Hi, our rail customers still hang coach doors with three people and a lot of swearing. I'd like us to build a mobile manipulator for that job. It runs on compressed air, one person pushes and steers it, and it grips the door by its smooth face with vacuum, lifts it upright and offers it up to the coach. Rate it for 200 kg. The door we start with is 2,260 x 1,015 x 40 mm and 55 kg. Its window starts 1,325 mm above the lower edge, and below that the face is flat.

It should take a door off a 200 mm stand and bring its lower edge up to 1,700 mm. At any height in that range the operator must be able to hold the door's near face at least 200 mm ahead of the base. For the last bit of fitting he needs 8° of adjustment each way: turning, leaning and rolling. The base can be 950 mm wide at most to get between the tracks, and the whole thing should stay under 400 kg. Floors are flat, with slopes up to 2°, and it has to stay put when parked.

There's shop air at 8 bar, sometimes only 7, and no power outlet nearby. If the air goes, the door must stay up and stay gripped for 5 minutes, with a warning. The grip should be good for twice the rated load, one leak mustn't drop the door, and nobody should be able to let go of it while nothing else is carrying it. We'd make about 20 a year, to order. It's a mid-priced product: cost matters, but not ahead of safety.

**Design reasoning**

**What the door and the floor ask**

The lower edge must travel 1,500 mm, from 200 to 1,700 mm. The 200 kg load weighs 1,962 N and hangs ahead of the front wheels, so forward tipping is the worst case for the base. The grip must stay below the window. That puts the door's middle about 304 mm above the grip's centre and makes it want to lean and roll. Parked on 2° with a full load, about 570 kg pulls downhill with 570 × 9.81 × sin 2° = 195 N.

**An arm for the height, a slide for the rest**

A straight mast would need a 1,500 mm cylinder, which stands over 3 m tall when extended. An arm of 1,215 mm, swinging from −25° to +45°, gives 1,373 mm of height from a piston stroke of 277 mm. That alone is 127 mm short. Stretching the arm to 1,328 mm would close the gap but push the load further out. I add a 500 mm vertical slide at the arm's tip instead. It also moves the door straight up without the arm's change of reach.

**Steering the machine, not the arm**

An arm that slews on the column is tempting. At full reach, though, the load's centre is 1,965 mm ahead, and 12° of slewing carries it 409 mm sideways, past the outer front wheels at 382 mm. So the arm stays in line with the base, and a tiller turns the rear wheels by ±60°. The steering shaft runs inside the column on two taper roller bearings.

Four wheels in front take most of the weight, and two behind steer. Without ballast, a full load at full reach would tip the machine forward at about 6°. So a 45 mm steel plate of 32 kg lies round the column's foot, over the rear wheels, held by the foot bolts. Its 32 × 9.81 × 1.463 = 459 N·m about the front axle raises that to about 8°. The column is S355 tube, 101.6 × 8. The overhanging load and arm bend it with about 5.8 kN·m; over a section modulus of 51,100 mm³ that is 113 MPa.

**A cylinder that balances at one pressure**

The load, head, mast and arm need about 3.85 kN·m at the shoulder with the arm level, using estimated weights. A 180 mm piston at 7 bar pushes 17.8 kN on a 245 mm lever: 4.36 kN·m. A 160 mm bore would give 3.44 and fail.

The cylinder's rear pin lies straight below the shoulder, so its lever shrinks nearly in step with the load's. At 7 bar it gives 3.16 kN·m against 2.72 at the top and 4.00 against 3.49 at the bottom. One regulator setting therefore balances the door over the whole swing. A throttled booster holds the piston to 50 mm/s, about 250 mm/s at the door.

**Keeping the mast plumb**

A 20 mm C45 link lies 145 mm above the arm and parallel to it, so the mast stays upright. It works in tension: about 10 kN level and 14 kN at +45°, against rod ends rated at 42.5 kN.

The slide lifts less than 2.9 kN with an 80 mm cylinder that gives 3.5 kN; a 63 mm one gives 2.2. The cylinder hides in the mast, and its rod lifts the carriage by two straps. Four rail blocks, 137 mm apart in height, take the overhang at about 4.3 kN each, against 17.8 kN rated.

**Grip and fine adjustment**

A 225 mm cup pulls 2,667 N at −0.8 bar, which holds 1,333 N upright at friction 0.5. Three cups hold 4,000 N, just over twice the load, so I fit four. The upper pair clears the window by 98 mm. Each cup has its own holding valve, so a torn tube loses none and a failed lip loses one.

The head turns ±15° under a clamping lever. Two 80 mm cylinders lean it ±10° with 726 N·m upright and about 710 at the ends; the load leaning forward at 10° needs about 510. Two 63 mm ones would give 432.

Roll is set by hand with an M16 screw in a bronze nut, about 0.9° a turn. The load pulls it with about 1.3 kN and cannot drive it back.

**When the air fails**

Check valves shut the air into lift, slide and tilt, and a hose-burst valve sits at the lift cylinder's port. Springs apply the rear brakes at 1,400 N a shoe. A 24-litre tank keeps the ejectors alive: 24 × (6.4 − 4) = 58 litres, less 10 for the whistle, at an estimated 6 a minute, lasts 8 minutes.

Release takes two buttons. It passes only while the lift cylinder stands between 1.5 and 2.5 bar with the arm off its low stop, that is, while something else carries the door.

**Making twenty a year**

Nothing here pays for tooling. The structure is sawn S355 tube and laser-cut plate, welded, with turned pins and bosses. Most plates stay flat and simple, and the seats that matter are finished after welding: rails, bushes and swivel bearings.

The column is the exception. Its bearing cups sit in finished sleeves, bedded in epoxy 0.25 mm thick while a mandrel holds them in line, so weld pull does no harm. Pivot pins are turned from 42CrMo4 or hardened shafting. Guards and cabinet are folded sheet; the console's rim and the mast's cap are sintered PA12.

Wheels, bearings, rod ends, rails, cups, valves and the small cylinders are bought. The lift cylinder is our own, from drawn aluminium tube, two square caps and four tie rods.

**Hoses, assembly and service**

Supply arrives through a coiled hose tied to the tiller. Tubes for slide and head run inside the arm. The head's conduit then climbs behind guards on the mast and loops over to the carriage. No vacuum line leaves the cup frame.

The welded chassis gets its bearing sleeves first, then steering, ballast, wheels, tank and cabinet. One shoulder cheek goes on, then the arm with its tested cylinder, then the other cheek. Mast, link, head and cup frame follow, and the tiller and console come last. Most control valves share one plate behind a screwed cover, and the console's buttons unplug at one socket.

**Check against the brief**

- Height: met. The lower edge travels from 132 to 2,004 mm, which covers 200 to 1,700 mm.
- Reach: met, with 200 mm asked. The near face is 280 mm ahead of the base at 1,700 mm with the slide up, and 330 mm at 200 mm with it down. With the arm at +45° it is only 59 mm, so the slide should be used first.
- Adjustment: met, with 15°, 10° and 10° each way where 8° is needed.
- Width: met, 851 mm over the axle screws, under the 950 mm limit.
- Mass: about 372 kg by estimate with the ballast, but without the ledge and damper; to be weighed with them.
- Payload of 200 kg: to be tested. The lift regulator's cap of 6.3 bar is barely above the estimated need: 3.92 kN·m against 3.85, without seal friction. A ledge of more than about 6 kg takes the need past it. The friction has to be worked out and the lift's pressures set anew, with a larger bore if the supply can't give them.
- Grip: 2.7 times the load with four cups and 2.0 with three, on a clean, dry face; to be tested. Two cups leave no useful margin.
- Carrying the door if the cups slip: missed. There is no strap or ledge. The cup frame needs a ledge under the door's lower edge; its fit at the stand and over the coach's sill has to be worked out, and its weight adds to the lift. The model below still lacks this ledge and the damper named further down, and must not be released without both.
- Parking on 2°: to be tested. The rear wheels should skid at about 665 N with a full load at full reach, or about 500 N nose down on the slope, against 195 N. The front wheels have no brakes.
- One person pushing and steering: not shown. Up a 2° slope a full load takes those 195 N plus rolling resistance, which has to be worked out and the push measured.
- Five minutes without air, the warning and the release lock: to be tested.
- Supply: it runs on air alone, but 7 bar is not yet proven enough. The drives shut off below 6.5 bar, so the coiled hose and filter may lose only 0.5 bar at lifting speed. Their loss must be calculated, and the hose widened if it is more.
- Cost: not costed.

Some weak spots stay open. With a full load at full reach it should tip forward at about 8°, so floors must stay within the 2° asked for. A wheel caught by a rail at walking pace could still tip it, so it must travel with arm and slide down and be raised only for the last slow approach. Whether the ballast is enough for a caught wheel has to be worked out, then tested; any more must fit within what the ledge and damper leave of the 28 kg under the limit. Slide and tilt stand on shut-in air and give a little under load. No cylinder has a mechanical lock; if the door sinks noticeably in the five-minute test, rod locks must be added. If a full load is lost near the top, the arm hits its rubber stop hard, at an estimated 1 to 1.9 m/s. That jump could strike whoever holds the head, and the throttle in the lift cylinder's breather does not slow it enough: this is a miss. It needs an oil damper on the arm, slack up to lifting speed so that a full load still rises; its force has to be worked out for a load lost at mid-swing, where the jump is longer and faster. And this door cannot be set on the bare floor.

design.py (build123d, millimetres) builds the pieces and their assembly, and ends with product, the parts list, where each made piece names the folder of its shop programs. Part 1 of 6:

FILE: design.py
"""Mobile pneumatic vacuum manipulator for train doors. +y is forward, +x the operator's right; the origin is on the floor under the column."""
import math

from build123d import *


def sin(degrees):
    return math.sin(math.radians(degrees))


def cos(degrees):
    return math.cos(math.radians(degrees))


def tan(degrees):
    return math.tan(math.radians(degrees))


def circle_of(radius, count, start=0):
    return [(radius * cos(start + 360 * k / count), radius * sin(start + 360 * k / count)) for k in range(count)]


def grid_of(width, height):
    return [(x * width / 2, y * height / 2) for x in (-1, 1) for y in (-1, 1)]


# ---- Stock and standards
T1, T2, T3, T5, T6, T8, T10, T12, T16 = 0.91, 1.9, 3.04, 4.76, 6.35, 7.94, 9.53, 12.7, 15.88  # sheet and plate gauges
S355, S235, DC01, C45, CRMO, SHAFTING, FREE = "structural steel S355", "mild steel S235", "steel DC01", "steel C45", "alloy steel 42CrMo4", "hardened shaft steel", "free-cutting steel 11SMnPb30"
AL_BAR, AL_SHEET, SS303, SS304, BRONZE, NBR, PA12 = "aluminium 6061-T6", "aluminium 5052-H32", "stainless steel 303", "stainless steel 304", "phosphor bronze", "rubber NBR", "PA12"
G18, G14, G38, G12 = 9.73, 13.16, 16.66, 20.96  # pipe threads to ISO 228
PITCH = {4: 0.7, 5: 0.8, 6: 1, 8: 1.25, 10: 1.5, 12: 1.75, 16: 2, 20: 1.5, 22: 1.5, 24: 2, 36: 1.5, 40: 1.5, G18: 0.907, G14: 1.337, G38: 1.337, G12: 1.814}
CLEAR = {4: 4.5, 5: 5.5, 6: 6.6, 8: 9, 10: 11, 12: 13}  # clearance holes
WASHER_10, WASHER_12 = (20, 10.5, 2), (24, 13, 2.5)  # ISO 7089
PIN_WASHER = (24, 8.4, 2)  # ISO 7093
CLINCH = {4: (5.4, 7.9, 2), 5: (6.4, 8.7, 2), 6: (8.7, 11, 4)}  # self-clinching nuts: hole, body, its height
LIFT_HOSE_D, TANK_HOSE_D, PILOT_TUBE_D, HEAD_TUBE_D = 12, 10, 12, 14  # the last two are multi-line tubes

# ---- Pose and ranges
STEER, STEER_LIMIT = -4, 60
LIFT, LIFT_LOW, LIFT_HIGH = 40, -25, 45  # above level
SLIDE_OUT, SLIDE_STROKE = 460, 500  # full stroke
SWIVEL, SWIVEL_LIMIT = 2, 15
TILT, TILT_LIMIT = 5, 10
ROLL, ROLL_LIMIT = 4, 10

# ---- Base
BEAM_W, BEAM_H, BEAM_WALL, BEAM_R = 50, 120, 8, 12
AXLE_Z, FRONT_Y, CROSS_Y, KNEE_Y, HALF_TRACK, RISE = 100, 1410, 1155, 500, 320, 38
COLUMN_D, COLUMN_WALL, COLUMN_FOOT, COLUMN_TOP = 101.6, 8, 335, 1290
COLUMN_R = COLUMN_D / 2
SPINE_L = CROSS_Y - BEAM_W / 2 - T16 - T10 - KNEE_Y
COPE_Y = math.sqrt(COLUMN_R**2 - (BEAM_W / 2) ** 2)  # the riser's coped end reaches this far round the column
RISER_L = (KNEE_Y - COPE_Y) / cos(RISE)
LEG_NOSE = 55
LEG_L = FRONT_Y - CROSS_Y + LEG_NOSE
SPINE_FLANGE_W, SPINE_BOLTS = 130, [(x, z) for x in (-48, 48) for z in (-34, 0, 34)]
TANK_D, TANK_SHELL, TANK_DOME, TANK_WALL = 245, 400, 80, 2.5
TANK_ALONG, TANK_ABOVE = 272, 256  # its middle, from the knee along the riser and above the riser's axis
TANK_FEET, TANK_FOOT_T, TANK_EAR_W, TANK_BOLT_H = (-175, 190), 8, 44, 28
TANK_KNUCKLE, TANK_KNUCKLE_Z, TANK_BOSS_H = 62, 210, 12

# ---- Wheels and guards
WHEEL_D, WHEEL_W, WHEEL_HUB, WHEEL_RIM, WHEEL_BORE = 200, 50, 60, 178, 25
AXLE_D, AXLE_HOLE, FRONT_SHOULDER, REAR_SHOULDER, HUB_WASHER_T = 31.75, 32, 32, 76, 5
AXLE_TAP, END_WASHER = (10, 20), (34, 10.5, HUB_WASHER_T)
FRONT_GUARD_L, FRONT_GUARD_TOP, FRONT_GUARD_RETURN = 240, 60, 56
GUARD_DROP, GUARD_HUMP, PETAL_RING = 80, 112, 58
REAR_GUARD_L, REAR_GUARD_TOP, REAR_GUARD_TAB = 330, 45, 28
REAR_GUARD_X = REAR_SHOULDER + WHEEL_HUB + HUB_WASHER_T
FRONT_GUARD_X = FRONT_SHOULDER + WHEEL_HUB + HUB_WASHER_T
GUARD_SCREWS, GUARD_SCREW_IN = (-55, 20), 17
STAY_Z, STAY_W, STAY_LEG, STAY_SCREW = 25, 36, 42, 28

# ---- Steering: a hollow shaft in two taper roller bearings 32008
BIG_BEARING, SMALL_BEARING = (40, 68, 19, 14.5), (30, 55, 17, 13)  # 32008 and 32006: bore, outside, width, cup's width
BIG_CUP_R, SMALL_CUP_R, CONE_SEAT_R = 67.97 / 2, 54.97 / 2, 40.02 / 2  # seats N7 and m5
BIG_SHOULDER_R, SMALL_SHOULDER_R = 61 / 2, 48 / 2  # the cups' shoulders stay clear of the cages
HOUSING_H, CUP_SEAT, SEAL_LAND, SEAL_W = 55, 26, 50, 8
SEAT_R, SEAT_FOOT, SEAT_TOP, SEAT_BED = 38, 20, HOUSING_H - 0.5, 0.25  # each cup's seat is a finished sleeve, bedded in its welded housing
SEAT = [(BIG_SHOULDER_R, SEAT_FOOT), (SEAT_R, SEAT_FOOT, 1), (SEAT_R, SEAT_TOP), (BIG_CUP_R, SEAT_TOP, 1), (BIG_CUP_R, CUP_SEAT), (BIG_SHOULDER_R, CUP_SEAT)]
HOUSING = [(BIG_SHOULDER_R, -15), (COLUMN_R - COLUMN_WALL - 0.2, -15, 1), (COLUMN_R - COLUMN_WALL - 0.2, 0), (COLUMN_R, 0, 1), (COLUMN_R, HOUSING_H, 1), (SEAT_R + SEAT_BED, HOUSING_H, 1), (SEAT_R + SEAT_BED, SEAT_FOOT), (BIG_SHOULDER_R, SEAT_FOOT)]
FOOT_FLANGE, FOOT_FLANGE_Y, FOOT_FLANGE_Z = (190, 180), 22, COLUMN_FOOT - HOUSING_H
FOOT_BOLTS = [(x, y + FOOT_FLANGE_Y) for x, y in grid_of(160, 150)]
BALLAST_T, BALLAST = 45, [(-185, -187, 20), (185, -187, 20), (185, 110, 20), (58, 110), (58, -58, 50), (-58, -58, 50), (-58, 110), (-185, 110, 20)]
RING_SCREWS, RING_D, STOP_R, STOP_PIN_D, STOP_PIN_L = circle_of(45, 6)[:4], 112, 56, 16, 60
STOP_PIN_HOLE, STOP_PIN_IN, STOP_SCREW_Z = 15.97, 21, 11
LOW_CONE_Z, TOP_CONE_Z = COLUMN_FOOT - CUP_SEAT - BIG_BEARING[2], COLUMN_TOP + CUP_SEAT + BIG_BEARING[2]
SEAL_SLEEVE_L, SLOT_NUT_H, STUB_THREAD, STUB_THREAD_L, STUB_THREAD_Z = 20, 9, 40, 26, TOP_CONE_Z + 41
SEAL_SLEEVE = (SEAL_LAND, 40.1, SEAL_SLEEVE_L)
CROWN_Z, SHAFT_FOOT, SHAFT_TOP, SHAFT_D, SHAFT_WALL = 250, 350, 1270, 35, 5  # the lower cone passes over the tube and its two welds
STUB_SPIGOT_R, STUB_SPIGOT_L, WELD_BEVEL, JOURNAL_L, JOURNAL_LEAD = SHAFT_D / 2 - SHAFT_WALL - 0.15, 40, 4, 22, 6
TILLER_Z, TILLER_HUB_H, TILLER_W, TILLER_NOSE, TILLER_TAIL, TILLER_BORE = 1385, 92, 56, 25, 72, 30
LID_SCREWS = [(0, -30), (0, -58)]
TILLER_SCREWS = (9, 81)  # up the hub's left face
TILLER_R, TILLER_PORT_Z, TILLER_PORT_D, STUB_TOP = 12, 1448, 16, 1428
KEY_Z, KEY_L, KEY_W, KEY_H, KEY_SEAT, KEY_WAY = 1406, 36, 8, 7, 4, 3.3  # DIN 6885
LOWER_STUB = [(8, CROWN_Z - 15), (19.9, CROWN_Z - 15, 1), (19.9, CROWN_Z), (SEAL_LAND / 2, CROWN_Z), (SEAL_LAND / 2, LOW_CONE_Z, 1), (CONE_SEAT_R, LOW_CONE_Z), (CONE_SEAT_R, LOW_CONE_Z + JOURNAL_L),
              (SHAFT_D / 2, LOW_CONE_Z + JOURNAL_L + JOURNAL_LEAD), (SHAFT_D / 2, SHAFT_FOOT, WELD_BEVEL), (STUB_SPIGOT_R, SHAFT_FOOT), (STUB_SPIGOT_R, SHAFT_FOOT + STUB_SPIGOT_L, 1), (8, SHAFT_FOOT + STUB_SPIGOT_L)]
UPPER_STUB = [(8, SHAFT_TOP - STUB_SPIGOT_L), (STUB_SPIGOT_R, SHAFT_TOP - STUB_SPIGOT_L, 1), (STUB_SPIGOT_R, SHAFT_TOP), (SHAFT_D / 2, SHAFT_TOP, WELD_BEVEL), (SHAFT_D / 2, TOP_CONE_Z - JOURNAL_L - JOURNAL_LEAD),
              (STUB_THREAD / 2, TOP_CONE_Z - JOURNAL_L), (STUB_THREAD / 2, STUB_THREAD_Z, 1), (18, STUB_THREAD_Z), (18, TILLER_Z), (14.98, TILLER_Z), (14.98, STUB_TOP, 1), (8, STUB_TOP)]
CROWN = [(-70, 55, 20), (70, 55, 20), (70, -55, 20), (115, -75, 12), (115, -200, 12), (-115, -200, 12), (-115, -75, 12), (-70, -55, 20)]
FORK_X, CROWN_HOLES = 45, [(s * 92, y) for s in (-1, 1) for y in (-105, -175)]
BRAKE_ANGLE, BRAKE_R, BRAKE_X, BRAKE_BAR_W, BRAKE_SLOT = 32, 116, 97, 80, 22
BRAKE_BORE, BRAKE_ROD_D, BRAKE_E, BRAKE_GRID, BRAKE_BODY, BRAKE_WH, BRAKE_PORT_Z, BRAKE_TAP = 63, 16, 76, 56.5, 74, 8, 8, (8, 14)  # ISO 21287 cylinder, lengthened for its spring
BRAKE_CAP, BRAKE_STROKE, BRAKE_PISTON, BRAKE_FORCE = 14, 10, 16, 1400  # the spring's newtons; 6.4 bar lifts it with 1870
BRAKE_PAD_L, BRAKE_PAD_W, BRAKE_PAD_H, BRAKE_PAD_STOCK, HORN_H, HORN_PLAY = 98, 30, 7, 30, 12, 0.25  # a lined shoe whose horns hand the drag to the brake bar
LINING_T, LINING_START, LINING_ARC = 3, 7, 19  # a strip on each side of the screw, in degrees round the wheel
PAD_SCREW, PAD_FLOAT, PAD_COUNTERBORE = (4, 3, 14), 0.2, 20  # shoulder, head and thread lengths; the shoe floats on the shoulder
SHOE_R = WHEEL_D / 2 + LINING_T
BRAKE_GAP = BRAKE_R + T8 - BRAKE_WH - WASHER_10[2] - BRAKE_PAD_H - SHOE_R

# ---- Tiller and console
CONSOLE_Y, CONSOLE_Z, CONSOLE_LEAN, CONSOLE_DEEP, CONSOLE_WALL = -294, 1112, 50, 29, 4
CONSOLE_BACK = T5 + CONSOLE_DEEP + T6  # from the face to the back of the back plate
CONSOLE_HALF = [(38, -100, 40), (82, -12, 45), (200, -42, 10), (200, 38, 14), (30, 98, 90)]
CONSOLE = CONSOLE_HALF + [(-x, y, r) for x, y, r in reversed(CONSOLE_HALF)]
CONSOLE_SCREWS = [(-132, 50), (132, 50), (0, 86), (0, -89), (-128, -12), (128, -12)]
BUTTONS = [(s * x, y) for s in (-1, 1) for x in (156, 181) for y in (-10, 18)]
LAMP_AT, KNOB_AT, LEVER_AT, CONSOLE_WAY = (-60, 45), (0, -32), (98, 2), (-88, 34)
LEVER_SCREWS = [(LEVER_AT[0] + u, LEVER_AT[1]) for u in (-16, 16)]
DIAL_D, DIAL_TICKS, DIAL_SWEEP, TICK_R, TICK_L, TICK_W = 84, 11, 270, 36, 7, 0.3
PANEL_SHANK, PANEL_PORT, LINE_D, LINE_PITCH, LINE_Z, LINE_Y, LINE_BEND = 14, 2.5, 2, 2.5, -23, 8, 7  # the controls' ports and the lines to them
KNOB_BODY, KNOB_NECK, KNOB_SPINDLE, KNOB_PORTS = (40, 40, 54), (20, 17), (6, 12), [(y, -46) for y in (-8, 8)]  # the knob's regulator stands out through the back plate
SOCKET_THREAD, SOCKET_L, SOCKET_FLANGE, SOCKET_NUT_H, PLUG_THREAD, PLUG_L = 36, 24, (42, 2), 6, 11, 40  # the pilot tube's coupling
SOCKET_PORTS = circle_of(13, 10, 90)  # the indicator, four left buttons, the feed, four right buttons; 8 apart
FEED_BLOCK, FEED_AT, FEED_PITCH, FEED_SCREWS = (24, 30, 8), (0, 9), 7, [(0, -7), (0, 5)]  # shares the feed among the buttons
FEED_PORTS = [(1.5 - k) * FEED_PITCH for k in range(4)]
GRIP_ROOT, GRIP_DROOP, GRIP_TUBE_L, HANDLE_D, GRIP_WALL, GRIP_D, GRIP_L = (160, -4), 10, 146, 22, 2, 31, 105
FOOT_PLATE, FOOT_SCREWS = (104, 80), [(x, y) for x in (-41, 41) for y in (-25, 25)]
FOOT_V = 43  # the tiller's foot, up the console's face
FOOT_Y = CONSOLE_Y + (CONSOLE_BACK + T6) * sin(CONSOLE_LEAN) + FOOT_V * cos(CONSOLE_LEAN)
FOOT_Z = CONSOLE_Z - (CONSOLE_BACK + T6) * cos(CONSOLE_LEAN) + FOOT_V * sin(CONSOLE_LEAN)
NECK_TOP, NECK_UNDER, NECK_REAR, NECK_FRONT, NECK_DROOP, NECK_R, NECK_INNER_R = 1428, 1386, -200, -147, 14, 60, 12
NECK_END, NECK_FRONT_END = 1140, 1085

# ---- Cabinet
CABINET_W, CABINET_H, CABINET_D, CABINET_Y, CABINET_Z, COVER_LIP = 376, 582, 130, -52, 666, 23
CABINET_SCREWS = [(x, z) for x in (-130, 130) for z in (-240, 240)]
EAR = [(22, CABINET_Y), (145, CABINET_Y, 3), (145, CABINET_Y + 14, 3), (110, CABINET_Y + 14, 20), (22, CABINET_Y + 42)]
GAUGE_Z, GAUGES = 106, [(-85, 49), (15, 39), (115, 39)]
COVER_SCREWS, LIP_SCREWS = [(155, -228), (155, 214)], (-200, 200)
RATING_PLATE, RATING_Z = (180, 62), -226
VALVE_PLATE = (340, 530)
ROOF_OUT, ROOF_UNIONS, ROOF_GROMMETS = 82, (-160, -118, -76, 20), (-25, 110)
TANK_WAY, GROMMET_HOLE, UNION_H, STANDOFF_L, GAUGE_POST = (-130, 5), 28, 46, 125, 94
COVER_PLAY = 1.4  # the screwed lip lies on the cabinet's side, so the play is all at the other lip
COVER_W, COVER_H, COVER_OUT = CABINET_W + 2 * T2 + COVER_PLAY, CABINET_H + 2 * T2 + COVER_PLAY, T2 + T8 + STANDOFF_L + T2
LIP_SCREW_OUT = CABINET_D - 8

# ---- Valves: a block's size, then its upper and its lower row of ports with their tubes
VALVE, LOGIC, BANK, PORT_EDGE, PORT_PITCH = (72, 40, 29), (52, 40, 29), (150, 70, 44), 12, 20
FILTER = ((68, 60, 54), {"in": 8}, {"out": 8})
CHECK = (VALVE, {"tank": TANK_HOSE_D, "empty": 4, "loaded": 4}, {"out": 8, "in": 8, "supply": 4})  # "supply", "empty" and "loaded" lie ahead of the seat, "tank" behind it
MANIFOLD = ((112, 70, 44), {"gauge": 4, "sensor": 8, "tank": 8, "island": 8}, {"drives": 8, "brake": 4, "start": 8, "holding": 4, "booster": 8})  # the reserve's gallery, then the drives'
SUPPLY_SENSOR = (VALVE, {"sense": 4, "high": 8}, {"low": 4, "in": 8})  # a sensor leads "in" to "high" while "sense" is past its setting, else to "low", and vents the other
ZERO_SENSOR = (VALVE, {"sense": 4, "low": 4}, {"in": 4})
LOAD_SENSOR = (VALVE, {"sense": 4}, {"low": 4})  # it passes on the air that it senses
RELEASE_GATE = (VALVE, {"low": 4, "high": 4}, {"reset": 4, "in": 4, "sense": 4})  # "reset" is a second mouth of "high"
REGULATOR = ((60, 50, 44), {"in": 4}, {"out": 4})
LATCH = (VALVE, {"set": 4, "in": 4, "out": 4}, {"gauge": 4, "reset": 4, "sensor": 4})  # "sensor" and "gauge" are further mouths of "in"
RESET_SHUTTLE = (LOGIC, {"out": 4}, {"released": 4, "lost": 4})
SELECTOR = (VALVE, {"out": 4, "loaded": 4}, {"empty": 4})
BOOSTER = ((72, 72, 54), {"in": 8, "pilot": 4}, {"out": LIFT_HOSE_D})
HOLDING = (VALVE, {"sensor": 4, "pilot": 4, "gauge": 4}, {"in": LIFT_HOSE_D, "lowering": 4, "out": LIFT_HOSE_D})  # "sensor", "gauge" and "lowering" lie on the cylinder's side
# On the island "alarm" is a second mouth of "held", and "lowering" of "raise"; the plugs of the two multi-line tubes are drawn as plain ports
ISLAND = (BANK, {"lost": 4, "held": 4, "alarm": 4, "ejectors": 8, "raise": 8, "release": 4, "grip": 8}, {"reserve": 8, "head": HEAD_TUBE_D, "drives": 8, "lowering": 4, "two-hand": 4, "lower": 8, "console": PILOT_TUBE_D})
RESERVE_VALVE = (LOGIC, {"out": 8, "in": 8}, {"alarm": 4})  # "alarm" is a second mouth of "in"
ALARM_VALVE = (LOGIC, {"held": 4, "in": 4}, {"out": 4})
ALARM_TIMER = (LOGIC, {"in": 4}, {"out": 4})
WHISTLE = (VALVE, {"supply": 4, "refused": 4, "vacuum": 4}, {})
GAUGE_BLOCK = ((56, 48, 29), {}, {"in": 4})
FILTER_AT, CHECK_AT, MANIFOLD_AT, SUPPLY_SENSOR_AT, ISLAND_AT, WHISTLE_AT = (72, -170), (-30, -127), (68, -44), (-128, -127), (50, 40), (-30, -236)
REGULATORS_AT, LATCH_AT, SELECTOR_AT, BOOSTER_AT, HOLDING_AT = [(-30, 165), (65, 165)], (-128, -72), (-115, 165), (-70, -8), (-130, 54)
ZERO_SENSOR_AT, LOAD_SENSOR_AT, RELEASE_GATE_AT, GAUGES_AT = (-40, -72), (-128, -182), (-30, -182), [(x, GAUGE_Z) for x, _ in GAUGES]
RESET_SHUTTLE_AT, RESERVE_VALVE_AT, ALARM_VALVE_AT, ALARM_TIMER_AT = (-90, 218), (140, -122), (140, -178), (-94, -236)
VALVE_LAYOUT = [(FILTER, FILTER_AT), (CHECK, CHECK_AT), (MANIFOLD, MANIFOLD_AT), (SUPPLY_SENSOR, SUPPLY_SENSOR_AT), (ISLAND, ISLAND_AT), (WHISTLE, WHISTLE_AT), (REGULATOR, *REGULATORS_AT),
                (LATCH, LATCH_AT), (SELECTOR, SELECTOR_AT), (BOOSTER, BOOSTER_AT), (HOLDING, HOLDING_AT), (ZERO_SENSOR, ZERO_SENSOR_AT), (LOAD_SENSOR, LOAD_SENSOR_AT), (RELEASE_GATE, RELEASE_GATE_AT),
                (RESET_SHUTTLE, RESET_SHUTTLE_AT), (RESERVE_VALVE, RESERVE_VALVE_AT), (ALARM_VALVE, ALARM_VALVE_AT), (ALARM_TIMER, ALARM_TIMER_AT), (GAUGE_BLOCK, *GAUGES_AT)]
WALL_VALVE, WALL_THREAD, WALL_PORT_IN, WALL_OUT = (36, 36, 45), 22, 36, T2 + T8 + 36  # the stop, lowering and start buttons stand in the right wall
STOP_Z, LOWERING_Z, START_Z = 165, 40, -50
STOP_PORTS, LOWERING_PORTS = {"in": (8, 8), "out": (-8, 8)}, {"lift": (8, 4), "slide": (-8, 4)}  # each port's offset and tube; the start valve has the stop valve's
FLOOR_HOLES = [(FILTER_AT[0], FILTER[0][2] / 2, 12), (WHISTLE_AT[0], VALVE[2] / 2, 24)]  # under the filter's drain and the whistle

# ---- Shoulder
SHOULDER_Y, SHOULDER_Z, LINK_UP, CYLINDER_DOWN, CHEEK_X = 145, 1345, 145, 245, 56
CHEEK = [(-127, -300, 20), (50, -300, 48), (50, -195, 60), (36, -145, 100), (36, -70, 100), (53, -20, 60), (53, 30, 60), (30, 95, 80), (33, 177, 30), (-30, 177, 30), (-62, 102, 70), (-127, 52, 20)]
CHEEK_BOLT_Y, CHEEK_BOLT_Z = 44, (1088, 1326)
CHEEK_BOLTS = [(CHEEK_BOLT_Y - SHOULDER_Y, z - SHOULDER_Z) for z in CHEEK_BOLT_Z]
SADDLE_BACK, SADDLE_FRONT, SADDLE_T, SADDLE_BOLT_Z = 22, 66, 48, 34
DOWEL_D, DOWEL_L, DOWEL_HOLE, DOWEL_SLOT, DOWEL_BELOW = 12, 24, 11.98, 14, 22  # a dowel below each cheek bolt takes the shear
FLANGE_D, FLANGE_T, FLANGE_PILOT, FLANGE_SCREW_R, FLANGE_LIP, FLANGE_IN = 92, 16, 64, 38.5, 4, 5
INNER_SEAL, OUTER_SEAL = (2 * SMALL_SHOULDER_R + 0.2, 30, 5), (SMALL_BEARING[1] + 0.2, 45, 4)  # each bearing is packed with grease between two seals
FLANGE = [(20, -FLANGE_IN), (FLANGE_PILOT / 2 - 0.02, -FLANGE_IN, 0.8), (FLANGE_PILOT / 2 - 0.02, T10), (FLANGE_D / 2, T10), (FLANGE_D / 2, T10 + FLANGE_T, 1.5), (SMALL_CUP_R, T10 + FLANGE_T, 0.5), (SMALL_CUP_R, FLANGE_LIP),
          (SMALL_SHOULDER_R, FLANGE_LIP, 0.3), (SMALL_SHOULDER_R, 1 - FLANGE_IN), (20, 1 - FLANGE_IN)]
TRUNNION_D, TRUNNION_HOLE, TRUNNION_STEP = 34.93, 35, CHEEK_X - FLANGE_IN
CONE_BACK_X = CHEEK_X + FLANGE_LIP + SMALL_BEARING[2]
PEEL_SHIM = (28, 11, 1.5)  # peeled from 3 until the caps just nip the bearings, so it takes up 1.5 either way
TRUNNION_END = CONE_BACK_X - PEEL_SHIM[2]
TRUNNION = [(0, -TRUNNION_END), (15, -TRUNNION_END, 1), (15, -TRUNNION_STEP), (TRUNNION_D / 2, -TRUNNION_STEP, 1), (TRUNNION_D / 2, TRUNNION_STEP, 1), (15, TRUNNION_STEP), (15, TRUNNION_END, 1), (0, TRUNNION_END)]
PIVOT_CAP_T, CAP_TAP = 5, (10, 20)
PIVOT_CAP = (OUTER_SEAL[1], 10.5, PIVOT_CAP_T)

# ---- Arm and levelling link
ARM_L, ARM_SIZE, ARM_WALL, ARM_R, ARM_TAIL, ARM_TUBE_END = 1215, 90, 6, 10, -40, 1040
ARM_HALF = ARM_SIZE / 2
ARM_WAY_U, ARM_WAY_D = 75, 50  # the tubes' way into the arm's underside
LIMIT_VALVE, LIMIT_SPACER, LIMIT_SCREWS, LIMIT_PORTS = (22, 30, 48), (10, 5.3, 12), (-18, -38), (-9, 9)  # the low-stop valve, inside the left cheek
PLUNGER_D, PLUNGER_OUT, PLUNGER_TRAVEL, PLUNGER_PRESSED = 8, 12, 6, 4  # the arm meets it 4 degrees above its low stop, and has switched it 2 above
LIMIT_U, LIMIT_W = 55, PLUNGER_PRESSED - PLUNGER_OUT - ARM_HALF  # its top, along the lowered arm and below its axis
FORK_START, FORK_END_R, FORK_COVER_L, FORK_TAPER = 990, 28, 105, 5.6
LID_NOTCH_W, LID_NOTCH_L = 74, 93  # the tubes leave the arm here, behind the sweep of the mast's lugs
ROD_PIN_U, ROD_PIN_W, LUG_X, LUG_ROOT, LUG_R = 960, -200, 33, (790, 925), 32
PIN_D, LINK_PIN_D, SMALL_PIN_D, PIN_PLAY, SPACER_PLAY = 25, 20, 16, 0.05, 0.3
WIDE_PIN_L, NARROW_PIN_L = 2 * (ARM_HALF + T8), 2 * (LUG_X + T8)
BOSS_D, BOSS_L = 48, 82.2
BRACKET_U, BRACKET_W, BRACKET_FOOT, BRACKET_TOP, BRACKET_SCREWS = 722, 112, 4, 175, [(-40, 20), (40, 20)]
HANDLE_U, HANDLE_X, HANDLE_DROP, HANDLE_PLATE, HANDLE_SCREWS = 838, 140, 228, (50, 66), [(x, y) for x in (-17, 17) for y in (-24, 24)]
HANDLE_WALL, HANDLE_STUB_L, BRACKET_WEB_H = 3, HANDLE_X - ARM_HALF - T5, 85
ROD_END_16, ROD_END_20, ROD_END_24 = (16, 16, 21, 15, 38, 64, 28, 22, 28.6), (20, 20, 25, 18, 46, 77, 33, 30, 34.9), (25, 24, 31, 22, 60, 94, 42, 36, 42.9)  # ISO 12240-4: bore, thread, ball and eye width, eye, reach, thread length, flats, ball
LINK_D, LINK_ENGAGED, LINK_THREAD = 20, 28, 60
LINK_INSET = ROD_END_20[5] - LINK_ENGAGED

# ---- Lift cylinder, measured from its rear pin
BORE, BARREL_WALL, BARREL_START, BARREL_L, BARREL_LEAD = 180, 4, 235, 370, (1, 3)
CAP_SIZE, CAP_T, CAP_R, SPIGOT_H, TIE_GRID, CLEVIS_GRID = 194, 20, 14, 12, 158, (116, 60)
REAR_PORT, FRONT_PORT, GLAND_PILOT, TIE_THREAD, TIE_ROD_L = (22, 66), (60, 30), 50, 26, BARREL_L + 2 * CAP_T + 36
CAP_START, BARREL_END = BARREL_START - CAP_T, BARREL_START + BARREL_L
ROD_D, CUSHION_T, GLAND_SCREW_R, GLAND_NOSE = 40, 8, 37, 30
CLEVIS_X, CLEVIS_BOSS_AT, CLEVIS_BOSS_D, CLEVIS_BOSS_L, CLEVIS_FLANGE = 22, 152, 60, 96, (140, 90)


def rod_pin(lift):
    """The rod's pin, forward and up from the cylinder's rear pin."""
    return ROD_PIN_U * cos(lift) - ROD_PIN_W * sin(lift), CYLINDER_DOWN + ROD_PIN_U * sin(lift) + ROD_PIN_W * cos(lift)


SPAN, SPAN_LOW, SPAN_HIGH = (math.hypot(*rod_pin(a)) for a in (LIFT, LIFT_LOW, LIFT_HIGH))
PISTON_T = math.floor(BARREL_L - 2 * SPIGOT_H - 2 * CUSHION_T - (SPAN_HIGH - SPAN_LOW))
PISTON_AT = BARREL_START + SPIGOT_H + CUSHION_T + SPAN - SPAN_LOW
PISTON_WEB = 28
ROD_L = round(SPAN - ROD_END_24[5] - 12 - PISTON_AT - PISTON_T - 3)  # between its shoulders
SPIGOT = [(89.9, 0), (89.9, 3.5), (87.3, 3.5), (87.3, 8.3), (89.9, 8.3), (89.9, SPIGOT_H, 1)]  # groove for an O-ring of 3.5
PISTON = [(30, 0), (89.6, 0, 1), (89.6, 8), (82.5, 8), (82.5, 18.2), (89.6, 18.2), (89.6, 28), (88.45, 28), (88.45, 43), (89.6, 43), (89.6, PISTON_T, 1), (12.05, PISTON_T, 0.5), (12.05, PISTON_T - PISTON_WEB), (30, PISTON_T - PISTON_WEB)]
PISTON_ROD = [(0, -52), (12, -52, 1.5), (12, 0), (ROD_D / 2, 0, 1), (ROD_D / 2, ROD_L, 2), (12, ROD_L), (12, ROD_L + 50, 1.5), (0, ROD_L + 50)]
GLAND = [(20.04, -30), (24.98, -30, 1), (24.98, 0), (45, 0), (45, 8, 0.5), (28, 8), (28, GLAND_NOSE, 1), (25, GLAND_NOSE, 0.5), (25, GLAND_NOSE - 7), (20.04, GLAND_NOSE - 7)]
BELLOWS_START = BARREL_END + CAP_T + 16
BELLOWS_L, BELLOWS_D = round(SPAN - 62 - BELLOWS_START), 68

# ---- Mast, measured from the arm's tip pivot
MAST_SIZE, MAST_WALL, MAST_R, MAST_Y, MAST_FOOT, MAST_TOP = 110, 6, 10, 85, -190, 554
MAST_REAR, MAST_FRONT = MAST_Y - MAST_SIZE / 2, MAST_Y + MAST_SIZE / 2
MAST_LUG = [(MAST_REAR, -50), (MAST_REAR, 180), (-32, 180, 25), (-32, -34, 30)]
SLIDE_PIN_Z, SLIDE_EYE, SLIDE_BODY, SLIDE_E, SLIDE_CAP, SLIDE_WH = -125, 36, 128 + SLIDE_STROKE, 94, 43, 46  # ISO 15552, 80 bore
SLIDE_PORTS = (SLIDE_PIN_Z + SLIDE_EYE + SLIDE_CAP / 2, SLIDE_PIN_Z + SLIDE_EYE + SLIDE_BODY - SLIDE_CAP / 2)
MAST_WINDOW_Z, MAST_WINDOW, MAST_PORT_D, MAST_CAP_SCREW = -108, (124, 44), 36, 7
MAST_CAP_T, MAST_COLLAR_D, MAST_COLLAR_H = 4, 70, 30
RAIL_X, RAIL_L, RAIL_PITCH, RAIL_W, RAIL_H, RAIL_Z = 28, 720, 60, 20, 30, 176  # size 20 profile rails
RAIL_SEAT = 1  # milled into the mast after welding; the land between the two seats lines the rails up
RAIL_Y = MAST_FRONT - RAIL_SEAT
RAIL_HOLES = [RAIL_PITCH * (k - 5.5) for k in range(12)]
BLOCK_Z, BLOCK_GRID, BLOCK_THREAD = (-81, 56), (32, 36), 6
BLOCK_SCREWS = [(s * RAIL_X + u, z + v) for s in (-1, 1) for z in BLOCK_Z for u, v in grid_of(*BLOCK_GRID)]
HOSE_GUARDS, HOSE_GUARD_X, HOSE_GUARD_IN, HOSE_GUARD_SIDE, HOSE_GUARD_SCREW_X = [(447, 104), (218, 66)], -126, -18, 44, -32

# ---- Carriage
TOP_PIN_Z, STRAP_X, STRAP_W = 734, 70, 52
CARRIAGE_Z = SLIDE_PIN_Z + SLIDE_EYE + SLIDE_BODY + SLIDE_WH + SLIDE_OUT + 10 + ROD_END_20[5] - TOP_PIN_Z
STRAP = [(MAST_Y - STRAP_W / 2, TOP_PIN_Z + 26, 25), (MAST_Y + STRAP_W / 2, TOP_PIN_Z + 26, 25), (MAST_Y + STRAP_W / 2, 540, 300), (150, 330, 300), (186, 105, 60), (205, 42, 15), (205, -120, 10), (110, -120, 25), (MAST_Y - STRAP_W / 2, 10, 120)]
STRAP_SCREWS = [(MAST_Y, 646), (MAST_Y, 666)]
FACE_Y, FACE_FOOT, FACE_TOP = RAIL_Y + RAIL_H, -120, 95
FACE_T, FACE_SEAT_W, BLOCK_SCREW_GRIP, COUNTERBORE_5 = 14, 130, 7, 10  # a seat is milled in each side after welding
FACE_SEAT = (T16 - FACE_T) / 2
HUB_PLATE_W, HUB_PLATE_T, HUB_PLATE_TOP = FACE_SEAT_W - 1, 12, 44  # the hub's bracket bolts on over the block screws
HUB_SCREWS = [(s * x, z) for s in (-1, 1) for x, z in ((28, 32), (55, 32), (55, -110))]
SWIVEL_Y, HUB_D, HUB_TOP, HUB_L, HUB_SEAT = 362, 100, 18, 125, 29
HUB = [(BIG_SHOULDER_R, -HUB_L + HUB_SEAT), (BIG_CUP_R, -HUB_L + HUB_SEAT), (BIG_CUP_R, -HUB_L, 1), (HUB_D / 2, -HUB_L, 2), (HUB_D / 2, 0, 1), (BIG_CUP_R, 0, 1), (BIG_CUP_R, -HUB_SEAT), (BIG_SHOULDER_R, -HUB_SEAT)]
RIB_Z, RIB_L, RIB_ROOT, RIB_TIP = (-86, -42), SWIVEL_Y - FACE_Y - FACE_T - HUB_PLATE_T, 62, 46
DUCT_Y, DUCT_Z, DUCT_H, DUCT_FACE, DUCT_FOOT, DUCT_SCREWS = 124, 168, 286, 38, 26, (-110, 110)
DUCT_OUT, DUCT_SCREW_OUT = -HOSE_GUARD_X - STRAP_X - T8, 17

# ---- Head, measured from the swivel's axis
TABLE_GAP, SWIVEL_CLAMP_R, LEVER_STUD = WASHER_10[2], 80, 25  # at the clamp a washer, picked to suit, fills the gap under the table
TABLE_Z = HUB_TOP + TABLE_GAP
TABLE_TOP = TABLE_Z + T10
SPINDLE = [(0, -HUB_L - 31), (20, -HUB_L - 31, 1), (20, -33), (CONE_SEAT_R, -31), (CONE_SEAT_R, -10), (SEAL_LAND / 2, -10, 1), (SEAL_LAND / 2, TABLE_GAP), (19.9, TABLE_GAP), (19.9, 17, 1), (0, 17)]
TABLE = [(-62, 80, 12), (62, 80, 12), (62, 48, 10), (100, 40, 15), (100, -86, 12), (-100, -86, 12), (-100, -34, 12), (-62, -20, 15)]
TILT_Y, TILT_Z, TILT_LEVER, TILT_X = 50, 100, 110, 120
UPRIGHT = [(-34, TABLE_TOP), (76, TABLE_TOP), (76, TILT_Z + 26, 26), (34, TILT_Z + 26, 26)]
CROSSBAR_SIZE, CROSSBAR_L, TILT_LUG_X = 40, 300, ROD_END_16[2] / 2 + SPACER_PLAY
SHELF_TOP, SHELF_W, SHELF_D = 106, 380, 100  # from here on, measured from the tilt pin
NOSE_FACE, NOSE_D, ROLL_Z, ROLL_BOLT_R = 60, 160, 90, 60
ROLL_GAP, ROLL_PLAY, ROLL_SPIGOT_D, ROLL_BUSH = 4, 0.3, 36, (30, 38, 20, 46, 4)  # the spindle's collar runs on the bush and keeps the flange clear of the nose plate
NOSE_BACK = NOSE_FACE - ROLL_GAP - T10
CRADLE = [(NOSE_BACK, 20), (NOSE_BACK, 152), (5, 152, 30), (-45, SHELF_TOP - T10, 20), (-158, SHELF_TOP - T10), (-158, 82, 12), (-55, 52, 60), (-26, -32, 30), (34, -32, 30)]
ROLL_HOUSING_D, ROLL_HOUSING_L, ROLL_RECESS = 65.8, 72, ROLL_GAP + ROLL_BUSH[4]
ROLL_BACK = -ROLL_RECESS - ROLL_HOUSING_L
ROLL_END = ROLL_BACK - ROLL_BUSH[4] - ROLL_PLAY
ROLL_SPINDLE = [(0, ROLL_END), (14.98, ROLL_END, 1), (14.98, -ROLL_GAP), (ROLL_BUSH[3] / 2, -ROLL_GAP, 0.5), (ROLL_BUSH[3] / 2, 0, 0.5), (ROLL_SPIGOT_D / 2 - 0.02, 0), (ROLL_SPIGOT_D / 2 - 0.02, 18, 1), (0, 18)]
TRIM_BORE, TRIM_E, TRIM_BODY, TRIM_CAP, TRIM_STROKE, TRIM_GRID, TRIM_WH = 80, 94, 100, 18, 40, 72, 23
TRIM_PORTS, CROSSBAR = (TRIM_CAP / 2, TRIM_BODY - TRIM_CAP / 2), (CROSSBAR_SIZE, CROSSBAR_SIZE, 4, 6)
DISTRIBUTOR, DISTRIBUTOR_AT, DISTRIBUTOR_PORTS = (72, 40, 39), (36, 53), [(16 * k - 24, 22) for k in range(4)]
SIDE_LINE = 10  # an ejector's release and signal tubes run this far to each side of its supply tube
TRIM_BLOCK, TRIM_BLOCK_PITCH, TRIM_JOURNAL_D = (21, 55, 36), 36, 16  # each cylinder swings on trunnions in two ISO 15552 AT4 blocks
TRIM_BLOCK_X, TRIM_PIVOT_Z = (TRIM_E + TRIM_BLOCK[0]) / 2 + 0.5, SHELF_TOP + TRIM_BLOCK[2] / 2
TRIM_SCREWS = [(s * TILT_X + x, y) for s in (-1, 1) for x, y in grid_of(2 * TRIM_BLOCK_X, TRIM_BLOCK_PITCH)]
LOCK_VALVE, LOCK_INLETS, LOCK_OUTLETS = (60, 40, 29), [(x, 8) for x in (-7, 7)], [(x, 21) for x in (-21, -7, 21, 7)]
TRIM_AXIS = (0, TILT_LEVER * (cos(TILT) - 1), TRIM_PIVOT_Z - TILT_LEVER * sin(TILT))  # from a rod's pin to its cylinder's trunnions
TRIM_OUT = math.hypot(*TRIM_AXIS) - TRIM_CAP / 2 - TRIM_WH - 8 - ROD_END_16[5]

# ---- Roll screw: a self-locking M16 between a pivot on the cup frame and a nut on the nose plate, measured from the roll axis
ROLL_PIVOT_AT, ROLL_NUT_AT, ROLL_SCREW_Z, ROLL_THREAD, ROLL_EAR_W = (-88, 128), (0, 128), -42, 16, 58
JACK_BLOCK, JACK_NOSE, JACK_TAP = 30, 16, (8, 14)  # pivot and nut are square, each on a round stem
NUT_BOSS = (34, LINK_PIN_D, 24)
ROLL_PIVOT, ROLL_NUT = (T12 - ROLL_SCREW_Z, 35), (-NUT_BOSS[2] - ROLL_SCREW_Z, NUT_BOSS[2] + SPACER_PLAY)  # from the screw to the shoulder, and the stem's length
ROLL_SHANK_D, ROLL_SHANK_END, COLLAR_PLAY, SPRING_PIN = 22, -140, 0.1, (4, 24)
HAND_WHEEL_D, HAND_WHEEL_RIM, HAND_WHEEL_HUB = 100, 14, (26, 12, 24)


def roll_screw(roll):
    """From the pivot to the nut."""
    return Vector(ROLL_NUT_AT) - Vector(ROLL_PIVOT_AT).rotate(Axis.Z, roll)


ROLL_SPAN, ROLL_SHORT, ROLL_LONG = (roll_screw(a).length for a in (ROLL, -ROLL_LIMIT, ROLL_LIMIT))
ROLL_TIP = round(ROLL_LONG + JACK_BLOCK / 2, 1)  # the washer on the tip and the collar are the roll's two stops
ROLL_COLLAR = (25, ROLL_THREAD, round(ROLL_SHORT - JACK_BLOCK - COLLAR_PLAY, 1))
ROLL_PINS = (JACK_BLOCK / 2 + COLLAR_PLAY + ROLL_COLLAR[2] / 2, ROLL_SHANK_END - HAND_WHEEL_HUB[2] / 3)
ROLL_SCREW = [(0, ROLL_SHANK_END - HAND_WHEEL_HUB[2]), (HAND_WHEEL_HUB[1] / 2 - 0.02, ROLL_SHANK_END - HAND_WHEEL_HUB[2], 1), (HAND_WHEEL_HUB[1] / 2 - 0.02, ROLL_SHANK_END), (ROLL_SHANK_D / 2, ROLL_SHANK_END, 0.5),
              (ROLL_SHANK_D / 2, -JACK_BLOCK / 2, 0.5), (ROLL_THREAD / 2 - 0.03, -JACK_BLOCK / 2), (ROLL_THREAD / 2 - 0.03, ROLL_TIP, 1.5), (0, ROLL_TIP)]

# ---- Cup frame, measured from the roll axis
PIVOT_X, PIVOT_Z, LOBE_R, WAIST_X, WAIST_Z, WAIST_R = 148, 140, 62, 132, 128, 112
CUP_ARM_W, CUP_ARM_T, CUP_ARM_WALL, CUP_REACH, CUP_ARM_TAIL, CUP_ARM_NOSE, INDEX_R, SPLAY = 50, 25, 3, 220, 24, 36, 44, 48
FRAME_T = 2 * T5 + CUP_ARM_T
FRAME_POSTS = [spot for x, y in ((150, 82), (92, 88)) for spot in grid_of(2 * x, 2 * y)]
FRAME_SLIT = [(98, 40, 3), (114, 40, 3), (126, 76, 2)]
CUP_D, CUP_BACK_D, CUP_H, CUP_GAP, CUP_PORT_R = 225, 160, 32, 38, 52
STEM_D, STEM_BUSH_D, STEM_BUSH_L, STEM_FLANGE_T, STEM_NUT_H = 16, 22, 32, 3, 8
SPRING_D, SPRING_WIRE, SPRING_COILS, SPRING_FREE, SPRING_FITTED = 22, 2, 5, 34, CUP_GAP - STEM_FLANGE_T - STEM_NUT_H
STEM_L = STEM_BUSH_L - STEM_FLANGE_T + CUP_GAP
STEM = [(0, -19), (6, -19, 1), (6, 0), (STEM_D / 2 - 0.03, 0, 0.5), (STEM_D / 2 - 0.03, STEM_L + 18, 1.5), (0, STEM_L + 18)]
BOW_BAR, BOW_BAR_AT, BOW_SPAN, BOW_H = (118, 18, 15), CUP_REACH + 26, 100, 30
CUP_ARM, SLEEVE_HOLE, BOW_BAR_SCREW = (CUP_ARM_W, CUP_ARM_T, CUP_ARM_WALL, 5), 20, 12
EJECTOR, EJECTOR_X, EJECTOR_SCREW, EJECTOR_PORT = (30, 84, 30), 106, 26, 14
SWITCH_D, SWITCH_L, SWITCH_PORT, VACUUM_GAUGE_D = 16, 36, 18, 27  # each ejector carries two vacuum switches and a gauge
CUP_VALVE_D, CUP_VALVE_MOUTH = 18, (22, 44)  # the height and the reach of its mouth

# ---- Pins (diameter, length, end thread, its depth) and sleeves (outside, bore, length)
WIDE_PIN, ROD_PIN = (PIN_D, WIDE_PIN_L, 10, 18), (PIN_D, NARROW_PIN_L, 10, 18)
REAR_LINK_PIN, FRONT_LINK_PIN, TOP_PIN = (LINK_PIN_D, 2 * (CHEEK_X + T10), 8, 17), (LINK_PIN_D, NARROW_PIN_L, 8, 17), (LINK_PIN_D, 2 * (STRAP_X + T8), 8, 17)
FOOT_PIN, TRIM_PIN = (SMALL_PIN_D, MAST_SIZE, 8, 17), (SMALL_PIN_D, 2 * (TILT_LUG_X + T8), 8, 12)
ROD_SPACER = (32, PIN_D + 0.5, LUG_X - ROD_END_24[2] / 2 - SPACER_PLAY)
REAR_LINK_SPACER, FRONT_LINK_SPACER, TOP_SPACER = [(28, LINK_PIN_D + 0.5, x - ROD_END_20[2] / 2 - SPACER_PLAY) for x in (CHEEK_X, LUG_X, STRAP_X)]
FOOT_SPACER = (24, SMALL_PIN_D + 0.5, MAST_SIZE / 2 - MAST_WALL - 25 - SPACER_PLAY)
PIVOT_BOSS, CLEVIS_BOSS, ROLL_HOUSING, FRAME_SPACER = (BOSS_D, 32, BOSS_L), (CLEVIS_BOSS_D, 20, CLEVIS_BOSS_L), (ROLL_HOUSING_D, 38, ROLL_HOUSING_L), (SLEEVE_HOLE + 0.06, 11, CUP_ARM_T)

# ---- Hoses
COIL_AXIS, COIL_R, COIL_TURNS = [(1560, -150, 370), (740, -150, 760), (135, -150, 1405)], 36, 24
CONDUIT_D, CONDUIT_X, CONDUIT_START, LOOP_Z = 25, -102, (8, ARM_L - 160, 14, -0.35, 0.75, 0.55), 808  # the conduit is drawn without its corrugations

# ---- Door
DOOR = [(-475, -828, 45), (345, -828, 90), (540, -430, 250), (540, 1435, 110), (-475, 1435, 110)]
DOOR_T, DOOR_SEAL_W, PANE_BED, WINDOW_AT, WINDOW = 40, 14, 3, (20, 780), (470, 565, 50)

UP, DOWN = (Align.CENTER, Align.CENTER, Align.MIN), (Align.CENTER, Align.CENTER, Align.MAX)


# ======== Sketches and features that many pieces share
def outline(corners):
    """A sketch through corners (x, y) or (x, y, radius)."""
    turn = sum(a[0] * b[1] - a[1] * b[0] for a, b in zip(corners, corners[1:] + corners[:1]))
    with BuildSketch() as sketch:
        Polygon(*[c[:2] for c in (corners if turn > 0 else corners[::-1])], align=None)
        for x, y, radius in (c for c in corners if len(c) == 3):
            fillet(sketch.vertices().sort_by_distance((x, y, 0))[0], radius)
    return sketch.sketch


def chamfered(profile):
    """The points of a turned profile whose corners are (radius, z) or (radius, z, chamfer)."""
    points = []
    for before, corner, after in zip(profile[-1:] + profile, profile, profile[1:] + profile[:1]):
        for other in (before, after) if len(corner) == 3 else (None,):
            share = corner[2] / math.dist(corner[:2], other[:2]) if other else 0
            points.append(tuple(corner[k] + share * ((other or corner)[k] - corner[k]) for k in (0, 1)))
    return points


def half_section(profile):
    """The sketch that is revolved about z for a turned piece."""
    return Plane.XZ * outline(chamfered(profile))


def box_section(width, height, wall, radius):
    with BuildSketch() as sketch:
        RectangleRounded(width, height, radius)
        RectangleRounded(width - 2 * wall, height - 2 * wall, radius - wall, mode=Mode.SUBTRACT)
    return sketch.sketch


def ring(outside, inside):
    with BuildSketch() as sketch:
        Circle(outside / 2)
        Circle(inside / 2, mode=Mode.SUBTRACT)
    return sketch.sketch


def arc_slot(radius, middle, half_angle, width):
    with BuildSketch() as sketch:
        SlotArc(Edge.make_circle(radius, start_angle=middle - half_angle, end_angle=middle + half_angle), width)
    return sketch.sketch


def angle_section(along, up, t, radius):
    """A strip bent once, with its outer corner at the origin."""
    return outline([(0, 0, radius + t), (along, 0), (along, t), (t, t, radius), (t, up), (0, up)])


def blind_thread(d, depth):
    """A tapped blind hole into -z at the current locations, drilled three pitches deeper."""
    Cylinder(d / 2, depth, align=DOWN, mode=Mode.SUBTRACT)
    Cylinder(round(d - PITCH[d] + 0.001, 1) / 2, depth + 3 * PITCH[d], align=DOWN, mode=Mode.SUBTRACT)


def saw_cut(z, keep, mitre=0, bevel=0):
    """A slanted saw cut through the axis at z."""
    split(bisect_by=Plane((0, 0, z), z_dir=(-tan(mitre), -tan(bevel), 1)), keep=keep)


def aim(at, z, x=None):
    """A place whose z axis points along z."""
    return Location(Plane(at, x_dir=x or ((0, 1, 0) if abs(z[0]) > 0.9 else (1, 0, 0)), z_dir=z))


def side(x, y=0, z=0):
    """The place of an upright plate that is sketched in (y, z) and grows toward +x."""
    return aim((x, y, z), (1, 0, 0))


def pair(x, t, y=0, z=0):
    """Two such plates of thickness t, their inner faces x from the middle."""
    return [side(-x - t, y, z), side(x, y, z)]


def outward(x, y=0, z=0):
    """A left and a right place, x from the middle, whose z axes point outward."""
    return [aim((s * x, y, z), (s, 0, 0)) for s in (-1, 1)]


FLIP = Rot(180, 0, 0)


# ======== Base
def make_spine():
    with BuildPart() as spine:
        extrude(Plane.XY.offset(-BEAM_H) * box_section(BEAM_W, BEAM_H, BEAM_WALL, BEAM_R), SPINE_L + BEAM_H)
        saw_cut(0, Keep.TOP, bevel=RISE / 2)
    return spine.part


def make_riser():
    with BuildPart() as riser:
        extrude(Plane.XY.offset(-BEAM_H) * box_section(BEAM_W, BEAM_H, BEAM_WALL, BEAM_R), RISER_L + 2 * BEAM_H)
        saw_cut(0, Keep.TOP, bevel=RISE / 2)
        saw_cut(RISER_L, Keep.BOTTOM, bevel=RISE)
        with Locations(aim((0, 0, KNEE_Y / cos(RISE)), (0, cos(RISE), sin(RISE)))):
            Hole(COLUMN_R)  # coped to the column, and welded all round
    return riser.part


def make_spine_flange():
    with BuildPart() as flange:
        with BuildSketch():
            RectangleRounded(SPINE_FLANGE_W, BEAM_H, 8)
        extrude(amount=T10)
        with Locations(*SPINE_BOLTS, (0, 0)):  # the middle hole vents the spine
            Hole(CLEAR[10] / 2)
    return flange.part

def make_spine_pad():  # welded to the cross beam; the spine's flange bolts to it
    with BuildPart() as pad:
        with BuildSketch():
            RectangleRounded(SPINE_FLANGE_W, BEAM_H - 2 * BEAM_R, 8)
        extrude(amount=T16)
        with Locations(*SPINE_BOLTS):
            Hole(10 / 2)  # tapped M10
    return pad.part


def make_cross_beam():
    with BuildPart() as beam:
        extrude(box_section(BEAM_W, BEAM_H, BEAM_WALL, BEAM_R), HALF_TRACK + BEAM_W, both=True)
        saw_cut(-HALF_TRACK, Keep.TOP, mitre=45)
        saw_cut(HALF_TRACK, Keep.BOTTOM, mitre=-45)
    return beam.part


def make_leg():
    axle = FRONT_Y - CROSS_Y
    with BuildPart() as leg:
        extrude(Plane.XY.offset(-BEAM_W) * box_section(BEAM_W, BEAM_H, BEAM_WALL, BEAM_R), LEG_L + BEAM_W)
        saw_cut(0, Keep.TOP, mitre=45)
        with Locations(side(0, 0, axle)):
            Hole(AXLE_HOLE / 2)
        with Locations(*[side(0, s * STAY_Z, axle - FRONT_GUARD_L / 2 - STAY_SCREW) for s in (-1, 1)]):
            Hole(6 / 2)  # tapped M6; two rows, so that one leg serves both sides
    return leg.part


def make_leg_cap():
    with BuildPart() as cap:
        with BuildSketch():
            RectangleRounded(BEAM_W - BEAM_WALL, BEAM_H - BEAM_WALL, BEAM_R - BEAM_WALL / 2)
        extrude(amount=T5)
    return cap.part


def axle_profile(shoulder):
    end, seat, middle = shoulder + WHEEL_HUB - 0.3, WHEEL_BORE / 2 - 0.01, AXLE_D / 2
    return [(0, -end), (seat, -end, 1), (seat, -shoulder), (middle, -shoulder, 0.5), (middle, shoulder, 0.5), (seat, shoulder), (seat, end, 1), (0, end)]


def axle(shoulder):
    end = axle_profile(shoulder)[-1][1]
    with BuildPart() as shaft:
        revolve(half_section(axle_profile(shoulder)), Axis.Z)
        with Locations(Pos(0, 0, end), Pos(0, 0, -end) * FLIP):
            blind_thread(*AXLE_TAP)
    return shaft.part


def make_front_axle():
    return axle(FRONT_SHOULDER)


def make_rear_axle():
    return axle(REAR_SHOULDER)


def sleeve_profile(outside, inside, length):
    return [(inside / 2, 0, 0.4), (outside / 2, 0, 0.4), (outside / 2, length, 0.4), (inside / 2, length, 0.4)]


def sleeve(outside, inside, length):
    with BuildPart() as part:
        revolve(half_section(sleeve_profile(outside, inside, length)), Axis.Z)
    return part.part


def make_end_washer():  # holds a wheel on its axle or a 25 pin in its lugs
    return sleeve(*END_WASHER)


def guard_face(length, top):
    """The side of a wheel guard: a skirt with a round hump and six petal holes."""
    with BuildSketch() as face:
        with Locations((0, -GUARD_DROP)):
            Rectangle(length, GUARD_DROP + top, align=(Align.CENTER, Align.MIN))
        Circle(GUARD_HUMP)
        with Locations((0, -GUARD_DROP)):
            Rectangle(length, GUARD_HUMP, align=(Align.CENTER, Align.MAX), mode=Mode.SUBTRACT)
        with PolarLocations(PETAL_RING, 6, start_angle=30):
            add(outline([(-36, 0, 3), (18, -13, 7), (18, 13, 7)]), mode=Mode.SUBTRACT)
        Circle(CLEAR[10] / 2, mode=Mode.SUBTRACT)
    return face.sketch


def guard_flange(x, top, height):
    """A flange folded up at that end of a guard's face."""
    inward = -1 if x > 0 else 1
    plane = Plane((x, (top - GUARD_DROP) / 2, 0), x_dir=(inward, 0, 0), z_dir=(0, -inward, 0))
    extrude(plane * angle_section(3 * T3, height, T3, T3 + 0.5), (top + GUARD_DROP) / 2, both=True)


def make_front_guard():
    with BuildPart() as guard:
        extrude(guard_face(FRONT_GUARD_L - 5 * T3, FRONT_GUARD_TOP), T3)
        for s in (-1, 1):
            guard_flange(s * FRONT_GUARD_L / 2, FRONT_GUARD_TOP, FRONT_GUARD_RETURN)
        with Locations(side(0, STAY_Z, FRONT_GUARD_X + T3 - BEAM_W / 2 - STAY_SCREW - 3)):
            Hole(CLINCH[6][0] / 2)  # in both flanges, so that one guard serves both sides
    return guard.part


def make_guard_stay():
    with BuildPart() as stay:
        extrude(Plane.XZ * angle_section(STAY_LEG, STAY_LEG, T3, T3 + 0.5), STAY_W / 2, both=True)
        with Locations(Pos(STAY_SCREW, 0, 0), side(0, 0, STAY_SCREW + 3)):
            Hole(CLEAR[6] / 2)
    return stay.part


def make_rear_guard():  # one side and one end of the box round the rear wheels
    with BuildPart() as guard:
        extrude(guard_face(REAR_GUARD_L - 5 * T3, REAR_GUARD_TOP), T3)
        split(bisect_by=Plane.YZ.offset(3.5 * T3 - REAR_GUARD_L / 2))
        guard_flange(REAR_GUARD_L / 2, REAR_GUARD_TOP, 2 * REAR_GUARD_X + T3)
        guard_flange(T3 - REAR_GUARD_L / 2, REAR_GUARD_TOP, REAR_GUARD_TAB)
        with Locations(*[side(-REAR_GUARD_L / 2, y, GUARD_SCREW_IN) for y in GUARD_SCREWS]):
            Hole(CLINCH[5][0] / 2, 10)
        with Locations(*[side(REAR_GUARD_L / 2, y, 2 * (REAR_GUARD_X + T3) - GUARD_SCREW_IN) for y in GUARD_SCREWS]):
            Hole(CLEAR[5] / 2, 10)
    return guard.part


def make_tank_ear():
    with BuildPart() as ear:
        extrude(outline([(-TANK_EAR_W / 2, 0), (TANK_EAR_W / 2, 0), (TANK_EAR_W / 2, TANK_BOLT_H + 18, 15), (-TANK_EAR_W / 2, TANK_BOLT_H + 18, 15)]), T12)
        with Locations((0, TANK_BOLT_H)):
            Hole(10 / 2)  # tapped M10
    return ear.part


# ======== Column and steering
def make_column():
    with BuildPart() as column:
        extrude(ring(COLUMN_D, COLUMN_D - 2 * COLUMN_WALL), COLUMN_TOP - COLUMN_FOOT)
    return column.part


def make_bearing_housing():
    with BuildPart() as housing:
        revolve(half_section(HOUSING), Axis.Z)
        with Locations(*[(x, y, HOUSING_H) for x, y in RING_SCREWS]):
            blind_thread(6, 12)
    return housing.part
